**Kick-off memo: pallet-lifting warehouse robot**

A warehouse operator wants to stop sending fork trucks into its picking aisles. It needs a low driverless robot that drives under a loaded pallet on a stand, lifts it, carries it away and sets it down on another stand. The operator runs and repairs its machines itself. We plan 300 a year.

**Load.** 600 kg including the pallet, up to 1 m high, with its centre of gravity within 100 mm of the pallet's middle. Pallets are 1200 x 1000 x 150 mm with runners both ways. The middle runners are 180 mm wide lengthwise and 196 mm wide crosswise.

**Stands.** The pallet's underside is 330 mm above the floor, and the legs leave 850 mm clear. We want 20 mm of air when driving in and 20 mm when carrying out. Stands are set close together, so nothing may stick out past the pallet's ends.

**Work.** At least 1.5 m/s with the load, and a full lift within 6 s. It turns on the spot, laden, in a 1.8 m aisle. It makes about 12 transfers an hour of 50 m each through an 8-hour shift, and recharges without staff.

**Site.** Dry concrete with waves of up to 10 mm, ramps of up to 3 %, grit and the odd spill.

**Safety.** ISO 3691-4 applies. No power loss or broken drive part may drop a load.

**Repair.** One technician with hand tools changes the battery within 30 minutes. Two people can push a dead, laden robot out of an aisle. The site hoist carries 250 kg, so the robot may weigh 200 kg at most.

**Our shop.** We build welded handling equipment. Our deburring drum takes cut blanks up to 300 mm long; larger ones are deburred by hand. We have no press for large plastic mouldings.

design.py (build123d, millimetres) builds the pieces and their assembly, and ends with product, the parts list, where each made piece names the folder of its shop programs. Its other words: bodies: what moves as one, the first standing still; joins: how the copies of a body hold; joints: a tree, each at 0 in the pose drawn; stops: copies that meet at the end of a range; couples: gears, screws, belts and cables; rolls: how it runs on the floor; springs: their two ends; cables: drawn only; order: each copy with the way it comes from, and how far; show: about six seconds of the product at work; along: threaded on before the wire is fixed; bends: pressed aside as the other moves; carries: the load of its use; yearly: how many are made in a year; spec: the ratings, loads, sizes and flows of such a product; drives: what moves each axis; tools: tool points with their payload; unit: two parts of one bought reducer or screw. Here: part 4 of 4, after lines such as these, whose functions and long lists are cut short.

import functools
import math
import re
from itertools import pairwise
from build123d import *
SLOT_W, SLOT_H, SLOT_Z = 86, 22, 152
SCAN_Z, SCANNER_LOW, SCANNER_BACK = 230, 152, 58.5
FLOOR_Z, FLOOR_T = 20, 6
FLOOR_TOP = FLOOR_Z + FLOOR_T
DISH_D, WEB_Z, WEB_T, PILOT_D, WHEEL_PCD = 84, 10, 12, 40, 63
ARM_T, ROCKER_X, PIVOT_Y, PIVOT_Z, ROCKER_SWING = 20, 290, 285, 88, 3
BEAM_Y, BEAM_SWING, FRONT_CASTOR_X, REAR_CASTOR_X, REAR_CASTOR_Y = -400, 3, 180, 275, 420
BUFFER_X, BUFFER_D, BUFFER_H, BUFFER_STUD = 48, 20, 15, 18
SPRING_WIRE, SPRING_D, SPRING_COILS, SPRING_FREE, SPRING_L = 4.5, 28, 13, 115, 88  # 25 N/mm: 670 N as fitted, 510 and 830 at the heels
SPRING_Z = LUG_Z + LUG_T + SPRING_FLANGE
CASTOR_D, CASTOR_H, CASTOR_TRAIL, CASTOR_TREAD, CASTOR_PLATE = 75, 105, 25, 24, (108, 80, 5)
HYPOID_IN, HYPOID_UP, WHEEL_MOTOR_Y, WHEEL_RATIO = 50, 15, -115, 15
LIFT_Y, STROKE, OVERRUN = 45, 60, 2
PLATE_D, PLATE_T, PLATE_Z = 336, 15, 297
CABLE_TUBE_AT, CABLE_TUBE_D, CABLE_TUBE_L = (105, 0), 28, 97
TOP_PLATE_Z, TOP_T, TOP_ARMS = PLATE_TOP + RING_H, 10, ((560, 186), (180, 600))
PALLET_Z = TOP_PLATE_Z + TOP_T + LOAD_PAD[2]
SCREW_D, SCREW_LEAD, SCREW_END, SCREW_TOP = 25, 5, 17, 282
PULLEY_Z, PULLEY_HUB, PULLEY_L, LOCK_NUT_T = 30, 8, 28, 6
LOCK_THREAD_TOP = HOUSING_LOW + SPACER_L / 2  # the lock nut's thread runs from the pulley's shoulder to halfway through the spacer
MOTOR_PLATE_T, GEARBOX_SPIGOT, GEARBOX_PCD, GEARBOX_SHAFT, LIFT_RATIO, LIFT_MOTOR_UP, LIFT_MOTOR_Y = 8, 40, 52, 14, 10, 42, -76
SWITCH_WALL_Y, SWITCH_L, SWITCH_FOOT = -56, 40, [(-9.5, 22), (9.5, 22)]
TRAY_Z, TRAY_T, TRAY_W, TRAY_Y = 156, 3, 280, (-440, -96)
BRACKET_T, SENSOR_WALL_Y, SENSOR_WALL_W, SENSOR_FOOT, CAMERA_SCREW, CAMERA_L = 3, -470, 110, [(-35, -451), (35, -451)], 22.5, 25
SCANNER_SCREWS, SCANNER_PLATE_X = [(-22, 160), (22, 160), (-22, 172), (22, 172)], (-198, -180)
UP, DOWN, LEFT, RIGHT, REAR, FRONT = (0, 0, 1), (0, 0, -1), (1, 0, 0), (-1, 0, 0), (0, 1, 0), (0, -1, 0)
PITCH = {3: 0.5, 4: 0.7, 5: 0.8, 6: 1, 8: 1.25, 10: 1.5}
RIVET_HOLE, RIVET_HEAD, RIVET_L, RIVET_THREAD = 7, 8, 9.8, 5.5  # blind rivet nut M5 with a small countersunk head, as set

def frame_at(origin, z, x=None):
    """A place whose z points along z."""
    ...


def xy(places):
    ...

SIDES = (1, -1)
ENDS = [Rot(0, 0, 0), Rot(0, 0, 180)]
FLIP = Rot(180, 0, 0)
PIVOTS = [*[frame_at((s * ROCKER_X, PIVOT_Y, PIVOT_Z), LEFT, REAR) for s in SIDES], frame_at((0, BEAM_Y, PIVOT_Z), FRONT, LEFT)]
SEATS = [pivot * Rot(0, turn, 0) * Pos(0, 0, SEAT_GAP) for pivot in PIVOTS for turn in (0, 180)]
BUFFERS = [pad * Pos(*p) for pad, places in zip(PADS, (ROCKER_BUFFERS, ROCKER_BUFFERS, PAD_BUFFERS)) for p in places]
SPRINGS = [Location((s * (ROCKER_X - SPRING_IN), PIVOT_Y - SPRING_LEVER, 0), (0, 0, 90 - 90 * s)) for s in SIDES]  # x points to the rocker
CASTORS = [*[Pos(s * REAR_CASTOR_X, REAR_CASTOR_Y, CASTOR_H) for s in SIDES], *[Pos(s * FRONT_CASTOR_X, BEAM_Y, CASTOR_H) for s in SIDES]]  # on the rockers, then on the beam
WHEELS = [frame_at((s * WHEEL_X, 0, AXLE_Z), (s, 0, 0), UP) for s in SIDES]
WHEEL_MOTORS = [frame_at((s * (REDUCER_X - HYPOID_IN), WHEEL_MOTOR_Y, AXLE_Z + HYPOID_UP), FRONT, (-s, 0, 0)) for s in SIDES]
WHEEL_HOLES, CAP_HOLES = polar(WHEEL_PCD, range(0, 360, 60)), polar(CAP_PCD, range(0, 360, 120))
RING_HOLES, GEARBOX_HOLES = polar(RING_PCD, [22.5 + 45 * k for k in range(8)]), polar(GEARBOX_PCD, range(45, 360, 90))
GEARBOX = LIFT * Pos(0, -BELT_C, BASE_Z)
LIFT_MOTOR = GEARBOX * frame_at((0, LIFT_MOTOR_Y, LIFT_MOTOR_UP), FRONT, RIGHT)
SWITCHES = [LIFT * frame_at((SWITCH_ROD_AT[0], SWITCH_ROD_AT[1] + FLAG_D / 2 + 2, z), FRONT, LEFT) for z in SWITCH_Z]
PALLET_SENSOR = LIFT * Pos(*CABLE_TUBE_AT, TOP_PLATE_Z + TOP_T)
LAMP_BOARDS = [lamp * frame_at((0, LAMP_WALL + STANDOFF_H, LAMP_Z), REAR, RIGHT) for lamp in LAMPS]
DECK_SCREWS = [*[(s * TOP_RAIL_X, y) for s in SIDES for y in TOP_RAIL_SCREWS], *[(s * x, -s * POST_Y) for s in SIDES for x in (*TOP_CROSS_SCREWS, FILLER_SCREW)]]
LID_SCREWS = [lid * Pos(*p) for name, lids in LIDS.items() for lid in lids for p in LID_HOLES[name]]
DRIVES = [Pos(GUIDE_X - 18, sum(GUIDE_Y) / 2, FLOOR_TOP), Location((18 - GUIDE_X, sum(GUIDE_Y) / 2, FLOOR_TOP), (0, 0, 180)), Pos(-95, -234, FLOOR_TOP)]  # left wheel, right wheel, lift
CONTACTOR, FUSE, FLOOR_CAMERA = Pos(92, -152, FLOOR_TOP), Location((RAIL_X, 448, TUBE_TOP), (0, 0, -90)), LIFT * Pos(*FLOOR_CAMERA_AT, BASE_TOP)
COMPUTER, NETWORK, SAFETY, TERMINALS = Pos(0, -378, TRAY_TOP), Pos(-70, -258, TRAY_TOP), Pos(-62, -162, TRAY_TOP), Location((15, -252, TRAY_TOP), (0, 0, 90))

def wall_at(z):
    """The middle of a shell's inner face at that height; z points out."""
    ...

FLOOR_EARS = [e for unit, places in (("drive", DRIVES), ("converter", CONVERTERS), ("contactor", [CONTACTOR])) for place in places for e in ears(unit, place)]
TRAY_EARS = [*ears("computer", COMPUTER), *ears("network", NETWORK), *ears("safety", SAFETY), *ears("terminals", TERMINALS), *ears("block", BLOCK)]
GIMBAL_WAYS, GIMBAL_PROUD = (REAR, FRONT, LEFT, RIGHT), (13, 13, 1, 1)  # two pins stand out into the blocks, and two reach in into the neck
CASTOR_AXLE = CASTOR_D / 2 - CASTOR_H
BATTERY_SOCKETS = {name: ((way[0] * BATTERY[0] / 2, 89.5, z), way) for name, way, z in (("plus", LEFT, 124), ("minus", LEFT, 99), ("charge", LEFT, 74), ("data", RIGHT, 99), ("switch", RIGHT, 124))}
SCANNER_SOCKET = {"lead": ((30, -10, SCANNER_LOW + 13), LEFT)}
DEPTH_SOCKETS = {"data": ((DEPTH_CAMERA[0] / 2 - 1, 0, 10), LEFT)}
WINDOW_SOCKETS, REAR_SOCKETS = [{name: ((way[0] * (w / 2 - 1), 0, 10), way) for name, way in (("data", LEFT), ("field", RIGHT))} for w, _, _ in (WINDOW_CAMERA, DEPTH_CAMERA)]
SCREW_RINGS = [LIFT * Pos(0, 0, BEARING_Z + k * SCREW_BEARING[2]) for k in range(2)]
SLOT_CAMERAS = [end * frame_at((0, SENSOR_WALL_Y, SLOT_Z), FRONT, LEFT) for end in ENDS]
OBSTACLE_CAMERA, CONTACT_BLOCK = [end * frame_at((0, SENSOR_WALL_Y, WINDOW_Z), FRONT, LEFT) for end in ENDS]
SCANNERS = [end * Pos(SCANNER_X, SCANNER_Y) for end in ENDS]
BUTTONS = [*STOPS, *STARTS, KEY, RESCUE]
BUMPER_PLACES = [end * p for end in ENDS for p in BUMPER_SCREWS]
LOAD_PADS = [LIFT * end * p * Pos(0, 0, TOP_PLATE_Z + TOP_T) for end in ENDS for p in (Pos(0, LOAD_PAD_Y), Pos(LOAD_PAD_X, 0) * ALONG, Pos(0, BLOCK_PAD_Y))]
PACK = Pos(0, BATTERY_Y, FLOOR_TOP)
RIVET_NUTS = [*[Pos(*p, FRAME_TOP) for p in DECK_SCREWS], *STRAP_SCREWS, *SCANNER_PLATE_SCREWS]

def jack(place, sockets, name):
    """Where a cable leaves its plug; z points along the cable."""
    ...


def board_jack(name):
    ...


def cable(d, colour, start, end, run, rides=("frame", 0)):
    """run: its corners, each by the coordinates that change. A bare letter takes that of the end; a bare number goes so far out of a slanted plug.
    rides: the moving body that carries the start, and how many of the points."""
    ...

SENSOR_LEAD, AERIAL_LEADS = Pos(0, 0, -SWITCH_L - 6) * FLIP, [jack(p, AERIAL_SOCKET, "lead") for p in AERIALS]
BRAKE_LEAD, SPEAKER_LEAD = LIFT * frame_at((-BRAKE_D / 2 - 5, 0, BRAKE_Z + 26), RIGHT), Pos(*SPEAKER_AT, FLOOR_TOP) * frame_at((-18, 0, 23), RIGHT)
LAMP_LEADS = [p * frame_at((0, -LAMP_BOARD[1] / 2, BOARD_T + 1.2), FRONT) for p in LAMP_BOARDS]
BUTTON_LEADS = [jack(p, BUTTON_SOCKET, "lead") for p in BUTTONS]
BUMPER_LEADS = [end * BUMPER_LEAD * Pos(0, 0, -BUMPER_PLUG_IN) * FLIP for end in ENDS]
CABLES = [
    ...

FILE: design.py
    cable(4, "purple", board_jack("bus"), jack(DRIVES[2], "drive", "bus in"), "z190 y-185 x45y-205 y-290 x-145 y z120 x"),  # bus: control board to lift drive
    cable(4, "purple", jack(DRIVES[2], "drive", "bus out"), jack(DRIVES[1], "drive", "bus in"), "z115 y-95 x-125y-75 y x"),  # bus: on to the right drive
    cable(4, "purple", jack(DRIVES[1], "drive", "bus out"), jack(DRIVES[0], "drive", "bus in"), "z115 y180 x-155 x-135z105 x180 z140 y z110 xz95"),  # bus: on to the left drive
    cable(4, "purple", jack(DRIVES[0], "drive", "bus out"), jack(PACK, BATTERY_SOCKETS, "data"), "z105 y175 x-175 y275 y305z y"),  # bus: on to the battery
    cable(3, "black", BRAKE_LEAD, board_jack("brake"), "x-80 z180 y-10 x-15 y-284 x y-255 y-240z185 y"),  # lift brake
    cable(3, "black", LAMP_LEADS[0], board_jack("lamp 1"), "z138 x290 y-340 x268 y-430 x246 y-290 x175 z190 y x"),  # lamp 1
    cable(3, "black", LAMP_LEADS[1], board_jack("lamp 2"), "z138 x-290 y-340 x-268 y-430 x-246 y-290 x-175 z185 x20 y-175 x y"),  # lamp 2
    cable(3, "black", LAMP_LEADS[2], board_jack("lamp 3"), "z139 y480 x-268 y390 x-246 y470 x-224 y215 z70 x-140 y-90 z x z190 y"),  # lamp 3
    cable(3, "black", LAMP_LEADS[3], board_jack("lamp 4"), "z139 y480 x268 y390 x246 y470 x224 y260 x210y230 z185 y x"),  # lamp 4
    cable(3, "black", BUTTON_LEADS[2], jack(PACK, BATTERY_SOCKETS, "switch"), "15 z140 y280 x-303 y205 x-281 y285 x-262 x-240z x-170 y"),  # start button: it switches the battery on and off
    cable(3, "black", BUTTON_LEADS[3], board_jack("reset"), "15 z70 y-230 z140 y-260 z120 x275 z177 x235 y x170 x150z190 x"),  # reset button
    cable(3, "black", SWITCHES[0] * SENSOR_LEAD, board_jack("upper"), "y28 x155 y x115 x100z200 x"),  # upper limit
    cable(3, "black", SWITCHES[1] * SENSOR_LEAD, board_jack("lower"), "y28 x155 y-100 z185 x y"),  # lower limit
    cable(3, "black", PALLET_SENSOR * SENSOR_LEAD, board_jack("pallet"), "z112 x75 z195 y10 x115y-30 y-75 xy-95 y", ("carriage", 3)),  # pallet sensor, with a loop for the stroke
    cable(4, "grey", board_jack("computer"), jack(COMPUTER, "computer", "left 4"), "z190 y-270 y-295z y-320 x100 y"),  # control board to computer
    cable(4, "yellow", jack(SAFETY, "safety", "rear 4"), board_jack("safety"), "y-100 z200 y x"),  # torque-off and the lift brake's supply to the control board
    cable(4, "yellow", BUTTON_LEADS[0], jack(SAFETY, "safety", "right 3"), "15 z70 y-230 z140 y-260 z110 x-280 y z"),  # right stop button
    cable(4, "yellow", BUTTON_LEADS[1], jack(SAFETY, "safety", "rear 3"), "15 z140 y280 x297 y205 x269 y280 z177 x235 y-105 x-10 z205 x z"),  # left stop button
    cable(3, "yellow", BUMPER_LEADS[0], jack(SAFETY, "safety", "right 2"), "y-470 x135 z60 x95 y-435 z150 x-75 y x-145 z"),  # front bumper
    cable(3, "yellow", BUMPER_LEADS[1], jack(SAFETY, "safety", "right 5"), "y475 x-125 z56 x-95 z76 x-170 y210 y195z70 y z"),  # rear bumper
    cable(5, "yellow", jack(SCANNERS[0], SCANNER_SOCKET, "lead"), jack(SAFETY, "safety", "right 1"), "x-135 y-240 x-140y-230 y-220 y-210z y"),  # front scanner
    cable(5, "yellow", jack(SCANNERS[1], SCANNER_SOCKET, "lead"), jack(SAFETY, "safety", "rear 2"), "x190 z130 y185 x175y160 y100 x160y75 y-95 z x"),  # rear scanner
    cable(4, "yellow", jack(CONTACTOR, "contactor", "coil"), jack(SAFETY, "safety", "right 4"), "z110 x85z130 z152 x-60 x-85y x-105 x-125z140 x-145 z"),  # contactor coil
    cable(4, "yellow", jack(DRIVES[0], "drive", "speed"), jack(SAFETY, "safety", "front 3"), "z185 y-165 y-180z180 y-210 x60 x35y-223 x10 x-10z x"),  # left wheel's speed, and the supply of its brake
    cable(4, "yellow", jack(DRIVES[1], "drive", "speed"), jack(SAFETY, "safety", "rear 1"), "z120 x-125 y-80 z x"),  # right wheel's speed, and the supply of its brake
    cable(3, "yellow", jack(OBSTACLE_CAMERA, WINDOW_SOCKETS, "field"), jack(SAFETY, "safety", "front 2"), "x z170 y-285 z195 y-235 z"),  # obstacle camera's stop output
    cable(4, "grey", jack(SAFETY, "safety", "front 1"), jack(NETWORK, "network", "safety"), "y-235 x-110 x-120z x-140 y"),  # scan data
    cable(4, "grey", jack(NETWORK, "network", "computer"), jack(COMPUTER, "computer", "network"), ""),  # network
    cable(4, "grey", jack(SLOT_CAMERAS[0], DEPTH_SOCKETS, "data"), jack(COMPUTER, "computer", "left 1"), "x65 x75z155 x105 y-455 y-435z y"),  # front depth camera
    cable(4, "grey", jack(OBSTACLE_CAMERA, WINDOW_SOCKETS, "data"), jack(COMPUTER, "computer", "left 2"), "x70 z150 x110 y-455 y-430z y"),  # obstacle camera
    cable(4, "grey", jack(SLOT_CAMERAS[1], REAR_SOCKETS, "data"), jack(COMPUTER, "computer", "right 3"), "x-235 y350 y320z y-155 x-240y-170 y-285 x-130 y-320 x-145y-345 y"),  # rear camera
    cable(4, "grey", jack(FLOOR_CAMERA, "floor camera", "data"), jack(COMPUTER, "computer", "left 3"), "z165 x45 y-85 x135 y-285 y-305z y"),  # floor camera
    cable(3, "black", SPEAKER_LEAD, jack(COMPUTER, "computer", "right 2"), "x-35 x-65y-285 x-120 z80 y-325 x-150 z y"),  # speaker
    cable(2, "black", AERIAL_LEADS[0], jack(NETWORK, "network", "aerial 1"), "z199 x35 y-402 x-55 y-325 x z"),  # front aerial
    cable(2, "black", AERIAL_LEADS[1], jack(NETWORK, "network", "aerial 2"), "z190 x115 y405 x25 y325 x-210 z y260 z190 y x-135 z"),  # rear aerial
    cable(3, "yellow", BUTTON_LEADS[4], jack(SAFETY, "safety", "key"), "15 z70 x295 z172 x150 z204 x120 x100y x"),  # key switch
    cable(4, "blue", BUTTON_LEADS[5], jack(TERMINALS, "terminals", "rescue"), "15 z70 x290y-145 z172 x165 z203 y-215 x43 y x"),  # rescue socket
    cable(3, "yellow", jack(SLOT_CAMERAS[1], REAR_SOCKETS, "field"), jack(SAFETY, "safety", "rear camera"), "x70 z176 y235 x-206 z203 y-100 x y"),  # rear camera's stop output
]


# ======== Product ========
def copies(name, first, last=None):
    return [f"{name}-{k}" for k in range(first, (last or first) + 1)]


def share(name, k, each):
    """The copies that belong to the k-th of several like places."""
    return copies(name, (k - 1) * each + 1, k * each)


def thread(m, place, depth, male=False, pitch=None):
    """A thread that runs down from a place."""
    return {"male": male, "d": m, "pitch": pitch or PITCH[m], "from": [round(v, 3) for v in place.position], "to": [round(v, 3) for v in (place * Pos(0, 0, -depth)).position]}


def made(name, material, finish, threads=()):
    return {"folder": name.lower().replace(" ", "_"), "material": material, "finish": finish, **({"threads": list(threads)} if threads else {})}


def bought(name, finish, grams, material="steel", threads=(), **more):
    return {"bought": name, "finish": finish, "material": material, "grams": grams, **({"threads": list(threads)} if threads else {}), **more}


def put(pieces, way, travel):
    return {"put": [pieces] if isinstance(pieces, str) else pieces, "from": [round(v, 4) for v in way], "travel": travel}


def put_along(pieces, *path):
    return {"put": [pieces] if isinstance(pieces, str) else pieces, "path": [list(move) for move in path]}


def out_of(place):
    return tuple(Plane(place).z_dir)


def back_of(place):
    return tuple(-Plane(place).z_dir)


def group(name, first, *steps):
    return {"group": name, "steps": [{"put": [first] if isinstance(first, str) else first}, *steps]}


STEEL, SHEET, ALLOY, BENT_ALLOY = "mild steel S235", "steel DC01", "aluminium 6061-T6", "aluminium 5052-H32"
WHITE, DARK, BLACK, FRAME_GREY, ZINC, ANODISED = "#e4e5e9 paint", "#2b2c33 paint", "#17171c paint", "#4a4d55 paint", "zinc steel", "#1c1c22 anodised"
WHEEL_UNIT = "servo gearmotor 48 V 750 W with 15:1 hypoid reducer, 24 V brake 2.4 N m and sine-cosine safety encoder"
LIFT_UNIT = "servo gearmotor 48 V 400 W with 10:1 right-angle planetary gearbox and absolute encoder"
CASTOR_UNIT, SCREW_UNIT, BRAKE_UNIT = "twin-wheel swivel castor 75, polyurethane, 300 kg", "ball screw 25 x 5 with flange nut DIN 69051, wipers and long-term lubricator, ends machined", "spring-applied brake 16 N m, 24 V 30 W, bore 20, 128 x 48.4, with cover ring and shaft seal"
CONTACT_UNIT = "charging contact block, 2 poles 58 V 30 A"
STOP_UNIT, START_UNIT = "emergency stop button 16 mm with a low head, latching, two break contacts 24 V", "push button 16 mm, one make contact 24 V"
RELEASE_UNIT = "key switch 16 mm, spring return, key comes out only when off, two make contacts 24 V"
CAMERA_THREADS = [thread(3, Pos(s * CAMERA_SCREW, 0) * FLIP, 8) for s in SIDES]
BARREL = [thread(12, Location(), SWITCH_L, True, 1)]

MADE = {
    **{name: (STEEL, FRAME_GREY) for name in ("Floor plate", "Battery rail", "Cross beam", "Front cross", "Nose tube", "Post", "Top cross", "Top rail", "Seat pad", "Rocker pad", "Outrigger", "Tie", "Lift pad", "Corner bar", "Hatch tab", "Lifting boss",
                                             "Rocker", "Castor beam", "Castor plate", "Spring lug")},
    **{name: (STEEL, ZINC) for name in ("Lift base", "Motor plate", "Stop washer", "Sill")},
    **{name: (SHEET, ZINC) for name in ("Left guard", "Right guard", "Cable guide", "Switch bracket", "Battery strap", "Battery stop")},
    **{name: (BENT_ALLOY, "aluminium") for name in ("Tray", "Sensor bracket", "Lamp bracket", "Lamp block", "Scanner plate", "Hatch")},
    "Long rail": ("steel S355", FRAME_GREY),  # it sees 220 MPa when the frame rolls onto a heel
    "Bumper rail": ("aluminium 6063-T6", "aluminium"),
    "Camera shroud": ("ABS", "black plastic"),
    "Dust collar": ("acetal (POM)", "black plastic"),
    **{name: ("steel C45", "blackened steel") for name in ("Pivot pin", "Screw housing", "Spacer", "Drip cup", "Rod flange", "Gimbal ring", "Gimbal block")},
    "Rocker spring": ("spring steel", "blackened steel"),
    "Bearing seat": (STEEL, "blackened steel"),
    "Guide sleeve": (ALLOY, ANODISED),
    "Guide rod": ("hardened shaft steel", "#3a3b44 steel"),
    "Nut tube": ("steel C45", "#6c6c76 steel"),
    "Cable tube": (ALLOY, ANODISED),
    **{name: ("free-cutting steel 11SMnPb30", "blackened steel") for name in ("Switch rod", "Spring seat", "Spring cap")},
    "Lift plate": (ALLOY, ANODISED),
    "Spacer ring": (ALLOY, "#77767c anodised"),
    "Top plate": (STEEL, BLACK, [thread(12, Pos(*CABLE_TUBE_AT, TOP_T), TOP_T, pitch=1)]),
    "Load pad": ("rubber NBR", "black rubber"),
    "Wheel hub": (ALLOY, "aluminium"),
    "Tyre": ("TPU", "#34343b rubber"),
    "Hub cap": ("ABS", "#34343b plastic"),
    "End shell": ("ABS", "#e4e5e9 plastic"),
    **{name: (BENT_ALLOY, WHITE) for name in ("Side panel", "Service panel", "Filler")},
    **{name: (SHEET, DARK) for name in ("Deck", "Service lid", "Drive lid")},
    "Lamp lens": ("acrylic", "#8f8cf5 plastic"),
    "Slot pane": ("acrylic", "#23242b plastic"),
    "Window pane": ("acrylic", "#23242b plastic"),
    "Bezel": ("ABS", "black plastic"),
    "Control board": ("FR4", "green"),
    "Lamp board": ("FR4", "white"),
}
STANDARD = {  # every screw of the running gear and the lift, the set screws too, goes in with medium thread locker
    "ISO4762 M10x25": ("Seat screw", "Rod screw"), "ISO4762 M8x25": ("Reducer screw", "Wheel screw"), "ISO4762 M8x35": ("Base screw",), "ISO4762 M8x16": ("Castor screw",),
    "ISO4762 M6x40": ("Gimbal screw",), "ISO4762 M6x20": ("Slot screw", "Sleeve screw", "Nut screw", "Flange screw"),
    "ISO4762 M6x65": ("Brake screw",), "ISO4762 M5x25": ("Switch rod screw",), "ISO4762 M5x16": ("Gearbox screw",),
    "ISO7380 M10x25": ("Stop screw",), "ISO7380 M5x16": ("Deck screw", "Scanner plate screw"), "ISO7380 M5x12": ("Strap screw", "Large clip screw", "Tray screw"), "ISO7380 M5x8": ("Sensor bracket screw", "Battery stop screw", "Sill screw"),
    "ISO7380 M4x12": ("Switch bracket screw", "Bumper screw"), "ISO7380 M4x10": ("Tray unit screw", "Scanner screw"), "ISO7380 M4x8": ("Unit screw", "Lamp bracket screw", "Lid screw", "Collar screw", "Shroud screw"),
    "ISO7380 M4x6": ("Guard foot screw", "Guard top screw", "Guide screw"), "ISO7380 M3x8": ("Camera screw",), "ISO7380 M3x6": ("Speaker screw", "Board screw", "Lamp screw"),
    "ISO10642 M6x55": ("Top screw",), "ISO10642 M6x16": ("Housing screw",), "ISO10642 M4x12": ("Panel screw", "Hatch screw"), "ISO10642 M3x10": ("Cap screw",), "ISO4026 M4x6": ("Set screw",), "ISO7089 M6": ("Slot washer",), "ISO7089 M8": ("Base washer",),
    "ROD M8x170": ("Spring stud",), "ISO7040 M8": ("Spring nut",), "ISO2338 6x16": ("Seat dowel", "Base dowel"), "ISO2338 4x8": ("Sensor dowel",), "CLINCH M4": ("Tray nut", "Panel nut", "Lid nut", "Collar nut"), "STANDOFF M3x8": ("Board standoff", "Lamp standoff"), "BEARING 6205": ("Pivot inner ring", "Pivot outer ring"),
}
BOUGHT = {
    "Buffer": bought("rubber buffer 20 x 15 with one stud M6 x 18", "black rubber", 14, "rubber", [thread(6, Location(), BUFFER_STUD, True)]),
    "Rivet nut": bought("blind rivet nut M5, small countersunk head, sheet 0.5-3, steel", ZINC, 1.6, threads=[thread(5, Pos(0, 0, RIVET_THREAD - RIVET_L), RIVET_THREAD)]),
    "Pivot circlip": bought("shaft circlip DIN 471 25 x 1.2, groove 23.9 x 1.3", "blackened steel", 2, "spring steel", flexible=True),
    "Castor top": bought(CASTOR_UNIT, ZINC, 480),
    "Castor fork": bought(CASTOR_UNIT, ZINC, 500),
    "Castor wheel": bought(CASTOR_UNIT, "#303036 plastic", 120, "polyurethane"),
    "Left reducer": bought(WHEEL_UNIT, "aluminium", 2000, "aluminium"),
    "Right reducer": bought(WHEEL_UNIT, "aluminium", 2000, "aluminium"),
    "Reducer output": bought(WHEEL_UNIT, "steel", 1700, threads=[thread(8, Pos(*p, WEB_Z), 16) for p in WHEEL_HOLES]),
    "Wheel stator": bought(WHEEL_UNIT, "black paint", 1800),
    "Wheel rotor": bought(WHEEL_UNIT, "steel", 700),
    "Wheel brake": bought(WHEEL_UNIT, "black paint", 650),
    "Wheel encoder": bought(WHEEL_UNIT, "black plastic", 120, "PA6"),
    "Grommet": bought("rubber grommet, 12 bore, for a 16 hole in 2 sheet", "black rubber", 1, "rubber"),
    "Hole plug": bought("nylon hole plug for a 26 hole in 2 sheet, black", "black plastic", 1.6, "PA6"),
    "Gimbal pin": bought("hardened dowel pin 12 m6 x 28 with pull thread M6, ISO 8735", "steel", 22),
    "Diamond pin": bought("hardened diamond locating pin 4 m6 x 8, round shank 3 long, lands 1.2 wide", "steel", 0.6),
    "Large clip": bought("nylon P-clip 18 mm, 12 wide, M5, black", "black plastic", 1.8, "PA6"),
    "Thrust inner ring": bought("angular-contact ball bearing 7204 B, 20 x 47 x 14, sealed", "steel", 40),
    "Thrust outer ring": bought("angular-contact ball bearing 7204 B, 20 x 47 x 14, sealed", "steel", 70),
    "Housing circlip": bought("bore circlip DIN 472 47 x 1.75, groove 49.5 x 1.85", "blackened steel", 6.5, "spring steel", flexible=True),
    "Lift brake": bought(BRAKE_UNIT, ZINC, 2344),
    "Brake disc": bought(BRAKE_UNIT, "steel", 255),
    "Brake cover": bought(BRAKE_UNIT, "black rubber", 14, "rubber NBR"),
    "Brake seal": bought(BRAKE_UNIT, "black rubber", 6, "rubber NBR"),
    "Ball screw": bought(SCREW_UNIT, "steel", 770, threads=[thread(20, Pos(0, 0, LOCK_THREAD_TOP), LOCK_THREAD_TOP - PULLEY_Z - PULLEY_L, True, 1)]),
    "Ball nut": bought(SCREW_UNIT, "steel", 368),
    "Lock nut": bought("slotted lock nut DIN 981 KM4, M20 x 1, self-locking", "steel", 19, threads=[thread(20, Pos(0, 0, LOCK_NUT_T), LOCK_NUT_T, pitch=1)]),
    "Brake key": bought("round-ended key 6 x 6 x 14 to DIN 6885", "steel", 3.6),
    "Pulley key": bought("round-ended key 5 x 5 x 20 to DIN 6885", "steel", 3.7),
    "Large pulley": bought("timing pulley HTD 5M, 40 teeth, 15 wide, bore 17 with keyway", "aluminium", 170, "aluminium", [thread(4, frame_at((0, 19, PULLEY_HUB / 2), REAR), 19 - SCREW_END / 2)]),
    "Small pulley": bought("timing pulley HTD 5M, 20 teeth, 15 wide, bore 14 with keyway", "steel", 95, threads=[thread(4, frame_at((0, 13.5, PULLEY_HUB / 2), REAR), 13.5 - GEARBOX_SHAFT / 2)]),
    "Belt": bought("timing belt round-tooth 5 mm, 15 wide, endless, 450 long, 90 teeth", "black rubber", 23, "rubber", flexible=True),
    "Lift gearbox": bought(LIFT_UNIT, "aluminium", 1000, "aluminium", [thread(5, Pos(*p) * FLIP, 12) for p in GEARBOX_HOLES]),
    "Gearbox output": bought(LIFT_UNIT, "steel", 380),
    "Lift stator": bought(LIFT_UNIT, "black paint", 900),
    "Lift rotor": bought(LIFT_UNIT, "steel", 330),
    "Lift encoder": bought(LIFT_UNIT, "black plastic", 90, "PA6"),
    "Bush": bought("wrapped composite bush 30 x 34 x 30", "bronze", 45),
    "Limit switch": bought("inductive proximity switch M12 x 1, 24 V, 4 mm", "nickel", 28, "brass", BARREL),
    "Pallet sensor": bought("photoelectric proximity sensor M12 x 1, 24 V", "nickel", 28, "brass", BARREL),
    **{name: bought("sensor lock nut M12 x 1", "nickel", 4, "brass", [thread(12, Pos(0, 0, 4), 4, pitch=1)]) for name in ("Switch nut", "Sensor nut")},
    "Battery": bought("lithium iron phosphate battery 48 V 27 Ah, 60 A, with protection board (BMS), thermistors, on-off input and fused charge port", "#30343c paint", 14000),
    "Strap pad": bought("self-adhesive EPDM foam pad 30 x 40 x 6", "black foam", 1, "foam"),
    "Servo drive": bought("servo drive 48 V, 20 A rated, 60 A peak, CAN, safe torque off, quick-stop input, encoder output, terminals that pass an outside brake supply on to the motor", ANODISED, 380, "aluminium"),
    "Converter 24 V": bought("DC-DC converter 48 V to 24 V 6 A", "aluminium", 130, "aluminium"),
    "Converter 12 V": bought("DC-DC converter 48 V to 12 V 8 A", "aluminium", 130, "aluminium"),
    "Contactor": bought("DC contactor 48 V 100 A with precharge, coil 24 V 2 W", "black plastic", 190, "PA6"),
    "Distribution block": bought("three-pole distribution block 100 A for a panel: a minus bar and two separate plus bars, branch fuses under its caps, plugs below", "grey plastic", 160, "PA6"),
    "Main fuse": bought("fuse 60 A 58 V in a covered holder", "black plastic", 50, "PA6"),
    "Floor camera": bought("floor-code camera with ring light and cover glass, reads at 100 mm, USB 5 V 2 W", ANODISED, 110, "aluminium"),
    "Speaker": bought("loudspeaker 50 mm, 8 ohm 3 W", "black plastic", 55),
    "Tray post": bought("hexagon standoff M5 x 130, male and female", ZINC, 54, threads=[thread(5, Location(), FLOOR_T, True), thread(5, Pos(0, 0, TRAY_Z - FLOOR_TOP), 12)]),
    "Computer": bought("fanless industrial computer 12 V 25 W with inertial sensor", ANODISED, 650, "aluminium"),
    "Network switch": bought("Ethernet switch with wireless client, 24 V 4 W", "#3a5f8a paint", 120),
    "Safety controller": bought("two-channel safety controller 24 V 3 W with speed monitor for two encoders, delayed outputs and three monitored two-pole brake outputs 2 A", "yellow plastic", 160, "PC"),
    "Terminal strip": bought("two-pole spring terminal strip 24 V 16 A, 5 ways: two inputs, each with a diode and a 6 A fuse, and three outputs", "grey plastic", 50, "PA6"),
    "Depth camera": bought("stereo depth camera, USB 5 V 3 W", "#3c3d44 paint", 72, "aluminium", CAMERA_THREADS),
    "Rear camera": bought("time-of-flight depth and obstacle camera with a switching field output, USB 5 V 4 W", "#3c3d44 paint", 85, "aluminium", CAMERA_THREADS),
    "Obstacle camera": bought("time-of-flight obstacle camera with a switching field output, USB 5 V 4 W", "black plastic", 85, "aluminium", CAMERA_THREADS),
    "Camera lens": bought("camera cover glass 12 x 1", "#101218 glass", 0.3, "glass"),
    "Contact block": bought(CONTACT_UNIT, "black plastic", 150, "PA6", CAMERA_THREADS),
    "Charging contact": bought(CONTACT_UNIT, "copper", 18, "copper"),
    "Scanner": bought("safety laser scanner 270 degrees with switched fields, 24 V 4 W, Ethernet", "#4f6688 plastic", 300, "PC", [thread(4, frame_at((x, SCANNER_BACK, z), REAR), 10) for x, z in SCANNER_SCREWS]),
    "Aerial": bought("adhesive wireless aerial 2.4 and 5 GHz with socket", "black plastic", 5, "PC"),
    "Bumper": bought("safety contact edge, rubber profile 20 x 16 with clip foot for a C-rail, made to length, sealed, M8 plug, 24 V", "#3d3e45 rubber", 300, "rubber"),
    "Stop button": bought(STOP_UNIT, "black plastic", 22, "PA6", [thread(16, Location(), 15, True, 1)]),
    "Stop mushroom": bought(STOP_UNIT, "#6e1d22 plastic", 6, "PC"),
    **{name: bought(START_UNIT, "steel", 16, threads=[thread(16, Location(), 15, True, 1)]) for name in ("Start button", "Reset button")},
    **{name: bought(START_UNIT, "#55565c steel", 3) for name in ("Start plunger", "Reset plunger")},
    "Release switch": bought(RELEASE_UNIT, "steel", 18, threads=[thread(16, Location(), 15, True, 1)]),
    "Release barrel": bought(RELEASE_UNIT, "nickel", 4, "brass"),
    "Rescue socket": bought("keyed two-pole panel inlet 16 mm, 24 V 7 A, with screw cap", "nickel", 20, "brass", [thread(16, Location(), 15, True, 1)]),
    "Button nut": bought("panel nut M16 x 1", "nickel", 3, "brass", [thread(16, Pos(0, 0, 3), 3, pitch=1)]),
    "Pallet": bought("plastic pallet 1200 x 1000 x 150", "#2f74d0 plastic", 16000, "HDPE", prop=True),
    "Carton": bought("carton with goods", "#9b8468 paint", 25000, "card", prop=True),  # a light load; the rated one is PAYLOAD
}

ARMS = {"left rocker": "Rocker-1", "right rocker": "Rocker-2", "castor beam": "Castor beam-1"}
CASTOR_ARMS = ["left rocker", "right rocker", "castor beam", "castor beam"]
HANDS = ("left", "right")


def on_pivot(k):
    return [f"Pivot pin-{k}", *share("Pivot inner ring", k, 2), *share("Pivot circlip", k, 2)]


def on_castor(k):
    return [f"Castor plate-{k}", f"Castor top-{k}", *share("Castor screw", k, 4)]


def gearmotor(k):
    return [f"{HANDS[k - 1].title()} reducer-1", f"Wheel stator-{k}", f"Wheel brake-{k}", f"Wheel encoder-{k}"]


BODIES = {
    "frame": ["Floor plate-1"],
    **{f"{hand} rocker": [f"Rocker-{k}", f"Spring lug-{k}", f"Spring seat-{k}", *on_pivot(k), *on_castor(k), *gearmotor(k), *share("Reducer screw", k, 4)] for k, hand in enumerate(HANDS, 1)},
    **{f"{hand} wheel": [f"Wheel hub-{k}", f"Tyre-{k}", f"Reducer output-{k}", f"Hub cap-{k}", *share("Wheel screw", k, 6), *share("Cap screw", k, 3)] for k, hand in enumerate(HANDS, 1)},
    **{f"{hand} rotor": [f"Wheel rotor-{k}"] for k, hand in enumerate(HANDS, 1)},
    "castor beam": ["Castor beam-1", *on_pivot(3), *on_castor(3), *on_castor(4)],
    **{f"castor {k}": [f"Castor fork-{k}"] for k in range(1, 5)},
    **{f"castor {k} wheels": share("Castor wheel", k, 2) for k in range(1, 5)},
    "carriage": ["Lift plate-1", "Nut tube-1", "Ball nut-1", "Gimbal ring-1", *copies("Gimbal block", 1, 2), "Cable tube-1", "Switch rod-1", "Switch rod screw-1", "Spacer ring-1", "Top plate-1", "Pallet sensor-1", "Sensor nut-1", "Pallet-1", *copies("Carton", 1, 2),
                 *copies("Nut screw", 1, 6), *copies("Flange screw", 1, 16), *copies("Top screw", 1, 8), *copies("Load pad", 1, len(LOAD_PADS)),
                 *[c for name in ("Gimbal pin", "Gimbal screw", "Guide rod", "Rod flange", "Rod screw", "Stop washer", "Stop screw") for c in copies(name, 1, 4)]],
    "ball screw": ["Ball screw-1", *copies("Thrust inner ring", 1, 2), *copies("Spacer", 1, 2), "Drip cup-1", "Brake disc-1", "Brake key-1", "Lock nut-1", "Pulley key-1", "Large pulley-1", "Set screw-1"],
    "gearbox output": ["Gearbox output-1", "Pulley key-2", "Small pulley-1", "Set screw-2"],
    "lift rotor": ["Lift rotor-1"],
}


def joins(how, firsts, seconds):
    """Each of the firsts with its second, or all with the one."""
    return [[a, b, how] for a, b in zip(firsts, [seconds] * len(firsts) if isinstance(seconds, str) else seconds)]


def each(name, count, times):
    return [c for c in copies(name, 1, count) for _ in range(times)]


PAD_NAMES = [*copies("Rocker pad", 1, 2), "Seat pad-1"]
JOINS = [
    *joins("weld", [*copies("Long rail", 1, 2), *copies("Battery rail", 1, 2), "Cross beam-1", "Front cross-1", *copies("Nose tube", 1, 2), *copies("Outrigger", 1, 2), *copies("Tie", 1, 2), *PAD_NAMES, *copies("Corner bar", 1, 4), *copies("Hatch tab", 1, 6)], "Floor plate-1"),
    *joins("weld", [*copies("Long rail", 1, 2), *copies("Battery rail", 1, 2), *copies("Rocker pad", 1, 2), *copies("Outrigger", 1, 2)], "Cross beam-1"),
    *joins("weld", [*copies("Outrigger", 1, 2), *copies("Nose tube", 1, 2)], [*copies("Rocker pad", 1, 2), *each("Seat pad", 1, 2)]),
    *joins("weld", 2 * copies("Tie", 1, 2), [*copies("Outrigger", 1, 2), *copies("Battery rail", 1, 2)]),
    *joins("weld", [*copies("Long rail", 1, 2), *copies("Nose tube", 1, 2)], "Front cross-1"),
    *joins("weld", copies("Post", 1, 4), ["Long rail-1", "Long rail-2", "Battery rail-2", "Battery rail-1"]),
    *joins("weld", copies("Post", 1, 4), each("Top cross", 2, 2)),
    *joins("weld", 2 * copies("Top rail", 1, 2), each("Top cross", 2, 2)),
    *joins("weld", 2 * copies("Lifting boss", 1, 4), [*each("Top cross", 2, 2), *2 * copies("Top rail", 1, 2)]),
    *joins("weld", copies("Lift pad", 1, 2), copies("Long rail", 1, 2)),
    *joins("weld", copies("Castor plate", 1, 4), [ARMS[arm_] for arm_ in CASTOR_ARMS]),
    *joins("weld", copies("Spring lug", 1, 2), copies("Rocker", 1, 2)),
    *joins("press", copies("Spring seat", 1, 2), copies("Spring lug", 1, 2)),
    *joins("press", copies("Pivot pin", 1, 3), list(ARMS.values())),
    *joins("press", copies("Pivot outer ring", 1, 6), copies("Bearing seat", 1, 6)),
    *joins("press", copies("Pivot inner ring", 1, 6), each("Pivot pin", 3, 2)),
    *joins("snap", copies("Pivot circlip", 1, 6), each("Pivot pin", 3, 2)),
    *joins("press", copies("Seat dowel", 1, 12), [*each("Rocker pad", 2, 4), *each("Seat pad", 1, 4)]),
    *joins("press", copies("Base dowel", 1, 2), copies("Lift pad", 1, 2)),
    *joins("overmould", copies("Tyre", 1, 2), copies("Wheel hub", 1, 2)),
    *joins("snap", copies("Grommet", 1, 4), each("Cable guide", 2, 2)),
    *joins("crimp", copies("Rivet nut", 1, len(RIVET_NUTS)), [*each("Top rail", 2, 4), *each("Top cross", 2, 4), *copies("Battery rail", 1, 2), *each("Top cross", 2, 2)]),
    *joins("press", [*copies("Lid nut", 1, len(LID_SCREWS)), *copies("Collar nut", 1, 3)], "Deck-1"),
    *joins("snap", copies("Hole plug", 1, 4), "Deck-1"),
    *joins("press", [*copies("Sensor dowel", 1, 2), *copies("Diamond pin", 1, 2)], 2 * copies("Sensor bracket", 1, 2)),
    *joins("glue", copies("Strap pad", 1, 2), "Battery strap-1"),
    *joins("press", copies("Thrust inner ring", 1, 2), "Ball screw-1"),
    ["Housing circlip-1", "Screw housing-1", "snap"],
    *joins("press", copies("Bush", 1, 8), 2 * copies("Guide sleeve", 1, 4)),
    *joins("press", copies("Guide rod", 1, 4), copies("Rod flange", 1, 4)),
    ["Cable tube-1", "Lift plate-1", "press"],
    *joins("press", copies("Gimbal pin", 1, 4), "Gimbal ring-1"),
    *joins("glue", copies("Load pad", 1, len(LOAD_PADS)), "Top plate-1"),
    *joins("press", copies("Charging contact", 1, 2), "Contact block-1"),
    *joins("press", [*copies("Tray nut", 1, len(TRAY_EARS)), *copies("Board standoff", 1, 4)], "Tray-1"),
    *joins("press", copies("Lamp standoff", 1, 8), each("Lamp bracket", 4, 2)),
    *joins("press", copies("Panel nut", 1, 8), [*each("Side panel", 1, 4), *each("Service panel", 1, 4)]),
    *joins("glue", copies("Camera lens", 1, 9), [c for name in ("Depth camera", "Rear camera", "Obstacle camera") for c in each(name, 1, 3)]),  # the cameras come with their glasses in place
    *joins("glue", [*copies("Lamp lens", 1, 4), *copies("Lamp block", 1, 4)], 2 * each("End shell", 2, 2)),
    *joins("glue", [*copies("Slot pane", 1, 2), *copies("Aerial", 1, 2)], 2 * copies("End shell", 1, 2)),
    ["Window pane-1", "End shell-1", "glue"],
    ["Bezel-1", "Window pane-1", "glue"],
    *joins("snap", copies("Bumper", 1, 2), copies("Bumper rail", 1, 2)),
    *joins("rests", len(LOAD_PADS) * ["Pallet-1"], copies("Load pad", 1, len(LOAD_PADS))),
    *joins("rests", copies("Carton", 1, 2), "Pallet-1"),
]


def hinge(name, base, place, axis, **more):
    return {"name": name, "type": "hinge", "on": base, "moves": name, "at": [round(v, 3) for v in place.position], "axis": list(axis), **more}


SWINGS = dict(zip(ARMS, (ROCKER_SWING, ROCKER_SWING, BEAM_SWING)))
JOINTS = [
    {"name": "lift", "type": "slide", "on": "frame", "moves": "carriage", "at": [0, LIFT_Y, PLATE_Z], "axis": list(UP), "range": [-STROKE - OVERRUN, OVERRUN]},
    hinge("ball screw", "frame", SCREW_RINGS[0], UP),
    hinge("gearbox output", "frame", GEARBOX, UP),
    hinge("lift rotor", "frame", LIFT_MOTOR, FRONT),
    *[hinge(name, "frame", pivot, way, range=[-SWINGS[name], SWINGS[name]], holds_by="load") for name, pivot, way in zip(ARMS, PIVOTS, (LEFT, LEFT, FRONT))],  # the floor under its two wheels sets each arm
    *[hinge(f"{hand} wheel", f"{hand} rocker", place, LEFT) for hand, place in zip(HANDS, WHEELS)],
    *[hinge(f"{hand} rotor", f"{hand} rocker", place, FRONT) for hand, place in zip(HANDS, WHEEL_MOTORS)],
    *[hinge(f"castor {k}", base, place, UP) for k, (base, place) in enumerate(zip(CASTOR_ARMS, CASTORS), 1)],
    *[hinge(f"castor {k} wheels", f"castor {k}", place * Pos(0, CASTOR_TRAIL, CASTOR_AXLE), LEFT) for k, place in enumerate(CASTORS, 1)],
]


def pivot_steps(k):
    """Pin, seats and circlips on an arm."""
    steps = [put(f"Pivot pin-{k}", out_of(PIVOTS[k - 1]), 80)]
    for n in (2 * k - 1, 2 * k):
        way = out_of(SEATS[n - 1])
        steps += [put(f"@seat {n}", way, 40), put(f"Pivot circlip-{n}", way, 10)]
    return steps


def rocker_steps(k):
    hand, outward, inward = HANDS[k - 1], out_of(WHEELS[k - 1]), back_of(WHEELS[k - 1])
    return [
        group(f"{hand} wheel", f"Wheel hub-{k}", put(f"Tyre-{k}", outward, 60)),
        group(f"{hand} rocker", f"Rocker-{k}", put(f"Castor plate-{k}", DOWN, 20), put(f"Spring lug-{k}", inward, 20), put(f"Spring seat-{k}", UP, 15), *pivot_steps(k),
              put([*gearmotor(k), f"Reducer output-{k}", f"Wheel rotor-{k}"], inward, 70), put(share("Reducer screw", k, 4), inward, 40),
              put(f"@{hand} wheel", outward, 30), put(share("Wheel screw", k, 6), outward, 60), put(f"Hub cap-{k}", outward, 10), put(share("Cap screw", k, 3), outward, 15)),
        put_along(f"@{hand} rocker", (0, 0, 15), (SIDES[k - 1] * 220, 0, 0)),
        put(share("Seat screw", k, 4), UP, 40),
        put(f"Spring stud-{k}", UP, 60), put(f"Rocker spring-{k}", UP, 140), put(f"Spring cap-{k}", UP, 90), put(f"Spring nut-{k}", UP, 45),
    ]


def end_steps(k):
    """Sill, cameras and scanner of one end."""
    outward, inward = out_of(SLOT_CAMERAS[k - 1]), back_of(SLOT_CAMERAS[k - 1])
    upper = "Depth camera-1" if k == 1 else "Rear camera-1"
    lower = [put("Obstacle camera-1", outward, 10), put(copies("Camera lens", 7, 9), outward, 5)] if k == 1 else [put(["Contact block-1", *copies("Charging contact", 1, 2)], outward, 10)]
    return [
        put(f"Sill-{k}", outward, 30), put(share("Sill screw", k, 3), UP, 12),
        group(f"cameras {k}", f"Sensor bracket-{k}", put([f"Sensor dowel-{k}", f"Diamond pin-{k}"], DOWN, 10), put(upper, outward, 10), put(share("Camera lens", k, 3), outward, 5), *lower, put(share("Camera screw", k, 4), inward, 12)),
        put_along(f"@cameras {k}", (0, 0, 28), (0, -80 * SIDES[k - 1], 0)), put(share("Sensor bracket screw", k, 2), UP, 12),
        group(f"scanner {k}", f"Scanner-{k}", put(f"Scanner plate-{k}", inward, 10), put(share("Scanner screw", k, 4), inward, 15)),
        put(f"@scanner {k}", outward, 190), put(share("Scanner plate screw", k, 2), outward, 20),
    ]


def lamp_group(n):
    way = out_of(LAMP_BOARDS[n - 1])
    return group(f"lamp {n}", f"Lamp bracket-{n}", put(share("Lamp standoff", n, 2), back_of(LAMP_BOARDS[n - 1]), 12), put(f"Lamp board-{n}", way, 10), put(share("Lamp screw", n, 2), way, 10))


def cover_steps(k):
    """One end's shell with its lamps and bumper, and one side's panel."""
    end, side = Plane(ENDS[k - 1] * wall_at(SLOT_Z)).z_dir, LEFT if k == 2 else RIGHT
    window = [put("Window pane-1", -end, 10), put("Bezel-1", end, 10)] if k == 1 else []
    corners = (2 * k - 1, 2 * k)
    lamps = [step for n in corners for step in (put(f"Lamp lens-{n}", back_of(LAMP_BOARDS[n - 1]), 30), put(f"Lamp block-{n}", DOWN, 30), put(f"@lamp {n}", DOWN, 180), put(share("Lamp bracket screw", n, 2), DOWN, 12))]
    others = {3: ["Start button-1", "Start plunger-1"]} if k == 1 else {4: ["Reset button-1", "Reset plunger-1"], 5: ["Release switch-1", "Release barrel-1"], 6: ["Rescue socket-1"]}
    switches = {k: [f"Stop button-{k}", f"Stop mushroom-{k}"], **others}
    buttons = [step for n, unit in switches.items() for step in (put(unit, out_of(BUTTONS[n - 1]), 40), put(f"Button nut-{n}", back_of(BUTTONS[n - 1]), 35))]
    return [
        *map(lamp_group, corners),
        group(f"shell {k}", f"End shell-{k}", *lamps, put(f"Slot pane-{k}", -end, 10), *window, put(f"Aerial-{k}", DOWN, 30)),
        put(f"@shell {k}", out_of(SLOT_CAMERAS[k - 1]), 240), put(f"Filler-{k}", UP, 50),
        put(f"Bumper rail-{k}", out_of(SLOT_CAMERAS[k - 1]), 240),
        *[put(f"Bumper screw-{n}", out_of(BUMPER_PLACES[n - 1]), 35) for n in range(4 * k - 3, 4 * k + 1)],
        put(f"Bumper-{k}", out_of(SLOT_CAMERAS[k - 1]), 240),
        group(f"panel {k}", "Side panel-1" if k == 1 else "Service panel-1", put(share("Panel nut", k, 4), UP, 5), *buttons),
        put(f"@panel {k}", side, 170), put(share("Panel screw", k, 4), DOWN, 15),
    ]


ORDER = [
    {"put": ["Floor plate-1"]},
    *[put(pieces, UP, 60) for pieces in (copies("Corner bar", 1, 4) + copies("Hatch tab", 1, 6), "Cross beam-1", copies("Long rail", 1, 2) + copies("Battery rail", 1, 2) + copies("Outrigger", 1, 2), copies("Tie", 1, 2), "Front cross-1", copies("Nose tube", 1, 2),
                                         copies("Post", 1, 4), copies("Top cross", 1, 2), copies("Top rail", 1, 2), copies("Lifting boss", 1, 4), PAD_NAMES + copies("Lift pad", 1, 2))],
    *[put(f"Rivet nut-{k}", out_of(place), 12) for k, place in enumerate(RIVET_NUTS, 1)],
    put([*copies("Seat dowel", 1, 12), *copies("Buffer", 1, len(BUFFERS)), *copies("Base dowel", 1, 2)], UP, 30),
    *[put_along(f"Servo drive-{k}", (0, 0, 45), (s * 200, 0, 0)) for k, s in enumerate(SIDES, 1)],
    put(["Servo drive-3", "Converter 24 V-1", "Converter 12 V-1", "Contactor-1", "Main fuse-1", "Speaker-1"], UP, 200),
    put([*copies("Unit screw", 1, len(FLOOR_EARS) + 2), *copies("Speaker screw", 1, 4)], UP, 200),
    *[group(f"seat {n}", f"Bearing seat-{n}", put([f"Pivot outer ring-{n}", f"Pivot inner ring-{n}"], out_of(place), 20)) for n, place in enumerate(SEATS, 1)],
    *rocker_steps(1), *rocker_steps(2),
    group("beam", "Castor beam-1", put(copies("Castor plate", 3, 4), DOWN, 20), *pivot_steps(3)),
    put("@beam", UP, 200), put(share("Seat screw", 3, 4), UP, 40),
    *[put([f"Castor top-{k}", f"Castor fork-{k}", *share("Castor wheel", k, 2)], DOWN, 110) for k in range(1, 5)],
    put(copies("Castor screw", 1, 16), DOWN, 25),
    put_along("Left guard-1", (0, 0, 5), (80, 0, 0)), put_along("Right guard-1", (0, 0, 5), (-80, 0, 0)),
    *[put_along(f"Cable guide-{k}", (0, 0, 35), (-s * 100, 0, 0), (0, 0, 120)) for k, s in enumerate(SIDES, 1)], put(copies("Grommet", 1, 4), UP, 10),
    put([*copies("Guard foot screw", 1, 4), *copies("Guard top screw", 1, 4)], UP, 190), put(copies("Guide screw", 1, 4), UP, 10),

    *[group(f"sleeve {k}", f"Guide sleeve-{k}", put(f"Bush-{k + 4}", DOWN, 65), put(f"Bush-{k}", UP, 35)) for k in range(1, 5)],
    group("screw", ["Ball screw-1", "Ball nut-1"], put("Nut tube-1", UP, 70), put(copies("Nut screw", 1, 6), DOWN, 25), put("Drip cup-1", DOWN, 140), put("Brake key-1", FRONT, 10)),
    group("lift motor", "Motor plate-1", put(["Lift gearbox-1", "Gearbox output-1", "Lift stator-1", "Lift rotor-1", "Lift encoder-1"], UP, 60), put(copies("Gearbox screw", 1, 4), DOWN, 20)),
    group("switches", "Switch bracket-1", put(copies("Limit switch", 1, 2), FRONT, 40), put(copies("Switch nut", 1, 2), FRONT, 25), put(copies("Switch nut", 3, 4), REAR, 30)),
    group("belt", ["Large pulley-1", "Small pulley-1"], {"put": ["Belt-1"], "in_place": "wound"}),  # the endless belt is laid round the two loose pulleys
    group("lift", "Lift base-1",
          put("Screw housing-1", UP, 40), put(copies("Housing screw", 1, 3), UP, 30),
          *[put([f"Thrust outer ring-{k}", f"Thrust inner ring-{k}"], UP, 40) for k in (1, 2)], put("Housing circlip-1", UP, 10), put("Spacer-1", UP, 10),
          put(["Lift brake-1", "Brake disc-1", "Brake cover-1", "Brake seal-1"], UP, 20), put(copies("Brake screw", 1, 3), UP, 70),
          put("@screw", UP, 130), put("Spacer-2", DOWN, 45), put("Lock nut-1", DOWN, 40),
          put("@lift motor", FRONT, 120), put(copies("Slot washer", 1, 4), DOWN, 5), put(copies("Slot screw", 1, 4), DOWN, 25),
          put(copies("Pulley key", 1, 2), FRONT, 10), put("@belt", DOWN, 35), put(copies("Set screw", 1, 2), LEFT, 15),
          *[put(f"@sleeve {k}", UP, 20) for k in range(1, 5)], put(copies("Sleeve screw", 1, 16), UP, 25),
          put("@switches", UP, 20), put(copies("Switch bracket screw", 1, 2), UP, 15),
          put("Floor camera-1", UP, 130), put(share("Unit screw", len(FLOOR_EARS) // 2 + 2, 2), UP, 12)),
    put("@lift", UP, 220), put(copies("Base washer", 1, 6), UP, 5), put(copies("Base screw", 1, 6), UP, 40),

    group("strap", "Battery strap-1", put(copies("Strap pad", 1, 2), DOWN, 110)),
    put_along("Battery-1", (0, 0, 2), (0, 340, 0)), put("@strap", UP, 150), put(copies("Strap screw", 1, 2), UP, 15),
    put(copies("Battery stop", 1, 2), REAR, 80), put(copies("Battery stop screw", 1, 4), UP, 15),
    put(copies("Large clip", 1, 2), UP, 15), put(copies("Large clip screw", 1, 2), UP, 15),
    put(copies("Tray post", 1, 4), UP, 15),
    group("tray", "Tray-1", put(copies("Tray nut", 1, len(TRAY_EARS)), DOWN, 5), put(copies("Board standoff", 1, 4), DOWN, 12)),
    put_along("@tray", (0, 0, 4), (0, -420, 0)), put(copies("Tray screw", 1, 4), UP, 15), put("Control board-1", UP, 60), put(copies("Board screw", 1, 4), UP, 10),
    put(["Computer-1", "Network switch-1", "Safety controller-1", "Terminal strip-1", "Distribution block-1"], UP, 60), put(copies("Tray unit screw", 1, len(TRAY_EARS)), UP, 15),
    *end_steps(1), *end_steps(2), *cover_steps(1), *cover_steps(2),
    group("deck", "Deck-1", put([*copies("Lid nut", 1, len(LID_SCREWS)), *copies("Collar nut", 1, 3)], DOWN, 5)),
    put("@deck", UP, 135), put(copies("Deck screw", 1, len(DECK_SCREWS)), UP, 20),
    put(["Service lid-1", *copies("Drive lid", 1, 2)], UP, 40), put(copies("Lid screw", 1, len(LID_SCREWS)), UP, 12),
    put(copies("Hole plug", 1, 4), UP, 10), put("Dust collar-1", UP, 130), put(copies("Collar screw", 1, 3), UP, 12),

    *[group(f"post {k}", f"Rod flange-{k}", put(f"Guide rod-{k}", DOWN, 25), put(f"Rod screw-{k}", UP, 30)) for k in range(1, 5)],
    group("carriage", "Lift plate-1", put("Cable tube-1", DOWN, 20), *[put(f"@post {k}", DOWN, 25) for k in range(1, 5)], put(copies("Flange screw", 1, 16), DOWN, 25), put("Switch rod-1", DOWN, 10), put("Switch rod screw-1", UP, 30)),
    group("gimbal", "Gimbal ring-1", *[put(f"{name}-{k}", GIMBAL_WAYS[k - 1], 30) for name in ("Gimbal pin", "Gimbal block") for k in (1, 2)]),
    put("@carriage", UP, 240), put("@gimbal", UP, 30), put(copies("Gimbal screw", 1, 4), UP, 45), *[put(f"Gimbal pin-{k}", GIMBAL_WAYS[k - 1], 30) for k in (3, 4)],
    put(copies("Stop washer", 1, 4), DOWN, 90), put(copies("Stop screw", 1, 4), DOWN, 110),
    group("hatch", "Hatch-1", put("Camera shroud-1", UP, 10), put(copies("Shroud screw", 1, 2), UP, 12)),
    put("@hatch", DOWN, 60), put(copies("Hatch screw", 1, 6), DOWN, 15), put("Spacer ring-1", UP, 20),
    group("fixture", "Top plate-1", put("Pallet sensor-1", UP, 50), put("Sensor nut-1", DOWN, 40), put(copies("Load pad", 1, len(LOAD_PADS)), UP, 10)),
    put("@fixture", UP, 50), put(copies("Top screw", 1, 8), UP, 60),
    put("Pallet-1", UP, 30), put(copies("Carton", 1, 2), UP, 30),
]

PAYLOAD = 600
product = {
    "name": "Pallet-lifting warehouse robot, 600 kg",
    "yearly": 300,
    "pieces": {**{name: made(name, *row) for name, row in MADE.items()}, **{name: {"bought": size} for size, names in STANDARD.items() for name in names}, **BOUGHT},
    "bodies": BODIES,
    "joins": JOINS,
    "joints": JOINTS,
    "stops": [
        {"joint": "lift", "at": -STROKE - OVERRUN, "between": ["Rod flange-1", "Guide sleeve-1"]},
        {"joint": "lift", "at": OVERRUN, "between": ["Stop washer-1", "Guide sleeve-1"]},
        *[{"joint": f"{hand} rocker", "at": way * ROCKER_SWING, "between": [f"Rocker-{k}", f"Rocker pad-{k}"]} for k, hand in enumerate(HANDS, 1) for way in SIDES],
        *[{"joint": "castor beam", "at": way * BEAM_SWING, "between": ["Castor beam-1", "Seat pad-1"]} for way in SIDES],
    ],
    "bends": [*[[f"Buffer-{k}", f"Rocker-{k}"] for k in (1, 2)], *[[f"Buffer-{k}", "Castor beam-1"] for k in (3, 4)]],
    "springs": [{"copy": f"Rocker spring-{k}", "from": [f"{hand} rocker", [*at, SPRING_Z]], "to": ["frame", [*at, SPRING_Z + SPRING_L]]} for k, (hand, at) in enumerate(zip(HANDS, xy(SPRINGS)), 1)],
    "couples": [
        {"follows": "ball screw", "drive": "lift", "ratio": -360 / SCREW_LEAD, "between": ["Ball screw-1", "Ball nut-1"], "unit": True},
        {"follows": "gearbox output", "drive": "ball screw", "between": ["Small pulley-1", "Large pulley-1"], "belt": "Belt-1"},
        {"follows": "lift rotor", "drive": "gearbox output", "ratio": LIFT_RATIO, "between": ["Lift rotor-1", "Gearbox output-1"], "unit": True},
        *[{"follows": f"{hand} rotor", "drive": f"{hand} wheel", "ratio": s * WHEEL_RATIO, "between": [f"Wheel rotor-{k}", f"Reducer output-{k}"], "unit": True} for k, (hand, s) in enumerate(zip(HANDS, SIDES), 1)],
    ],
    "drives": [
        *[{"joint": f"{hand} wheel", "by": [f"Wheel stator-{k}", f"Wheel rotor-{k}"], "rated": 32, "peak": 96, "speed": 1200, "brake": True} for k, hand in enumerate(HANDS, 1)],  # 2.4 N m at 3000 rpm, 15:1, 90 %
        {"joint": "lift", "by": ["Lift stator-1", "Lift rotor-1"], "rated": 9000, "peak": 12000, "speed": 12.5, "brake": True},  # 1.27 N m at 3000 rpm, 20:1, lead 5; the current is limited to what the belt bears
    ],
    "tools": [{"on": "Top plate-1", "at": [0, LIFT_Y, PALLET_Z], "payload_kg": PAYLOAD}],
    "rolls": {"along": list(FRONT), "wheels": [*[[f"{hand} wheel", f"Tyre-{k}"] for k, hand in enumerate(HANDS, 1)], *[[f"castor {k} wheels", *share("Castor wheel", k, 2)] for k in range(1, 5)]]},
    "carries": [{"on": copies("Load pad", 1, len(LOAD_PADS)), "newtons": round(9.81 * PAYLOAD)}],

    # Rails. 48 V, 60 A: battery plus - 60 A fuse - distribution block, and battery minus - block, each one core of 10 mm2. The start button switches the battery's BMS on and off.
    #   The block has three bars: minus, live plus and switched plus, and a fuse for each branch. The live bar feeds both converters and the contactor.
    #   The charging contacts go to the battery's fused charge port, 15 A, which is dead until it meets the dock.
    #   48 V switched, 60 A: contactor - the block's switched bar - three servo drives, on pairs of 2.5 mm2 (wheels: 19 A rated, 57 A in the motor for a second) and 1.5 mm2 (lift: limited to 6 A). Together they are held to 60 A.
    #   24 V, 6 A: converter, or rescue socket - diode and fuse in the terminal strip - safety controller (3 W, 10 W for scanners and contactor, 24 W for the wheel brakes), network switch (4 W)
    #   and control board (2 A of its 3 A, with 3.3 V made on it).
    #   12 V, 8 A: converter - computer (25 W), whose 5 V ports feed the four cameras and whose amplifier drives the speaker.
    # Left and right wheel motor: their own drive; orange cable, 2.5 mm2. Encoders: green cable. Lift motor and encoder: the third drive, likewise.
    # Wheel brakes, 24 V 0.5 A each: only the safety controller feeds them, from an output each that switches and tests both poles; yellow cable to the drive's terminals, and on in the orange one.
    # Lift brake, 24 V 1.25 A: the control board's brake output, fed by the safety controller; a diode and a 24 V suppressor let it close in 0.05 s. Four lamps, 55 mA each: the board's two lamp outputs.
    # Limit switches, pallet sensor and reset button: the board's inputs, black cables. Drives and battery: the purple bus (CAN, 24 V logic, two torque-off lines, quick stop).
    # Stop buttons, key switch, bumpers and scanners: two channels each of the safety controller, yellow cables. The fields of the obstacle camera and the rear camera, which cover the floor under the scan plane,
    #   are two further inputs. No fan.
    # Speed: each wheel's drive passes its encoder's tracks on to the safety controller. That switches the scanners' fields by speed and direction, and allows 0.3 m/s in reverse.
    #   Where the fields are muted, at the dock and between a stand's legs, it allows 0.08 m/s: the robot then stops in 8 mm, within the bumper's 9 of rubber.
    #   With a load the drives are set to 0.5 m/s2, and to 0.8 m/s2 in a stop: 2 m from full speed, or 3.2 m down a ramp, in a field of 3.6 m. If the inertial sensor sees the frame tilt as the lift takes a load, it is set down again.
    # Stops. A scanner's or a camera's field opens the quick-stop line: the motors brake into the battery and then hold, and the contactor stays in.
    #   A stop button or bumper does the same; at standstill, or at once if the speed doesn't fall as it should, the brakes close, 0.1 s later torque is off, and last the contactor drops. So the brakes only hold.
    # Brakes off: the key switch on the left shoulder must be held against its spring. The safety controller takes it only at standstill, with torque off and no stop button pressed; 150 N then pushes the laden robot.
    #   Letting go, a stop button, 0.3 m/s or a difference between its two channels closes the brakes. Reset is a button of its own, and opens nothing.
    #   With battery, main fuse or converter dead, a 24 V hand pack in the rescue socket beside the key feeds the safety controller, the encoders and the brakes, and the key works as before.
    # Buttons, lamps, bumpers and aerials have their plugs on the covers, and a loop in their leads.
    # Every other cable holds all the cores of its circuit. The runs are tied in bundles to posts and top rails; the ties are left out
    "cables": CABLES,
    "order": ORDER,
    "show": [
        {"light": True, "seconds": 0.3},
        {"move": {"roll": 500}, "seconds": 1.5},
        {"move": {"lift": -STROKE}, "seconds": 1.4},
        {"move": {"lift": 0}, "seconds": 1.4},
        {"move": {"roll": 0}, "seconds": 1.5},
    ],
    "spec": {"grams": 160000, "volts": 48, "run_hours": 8},
}
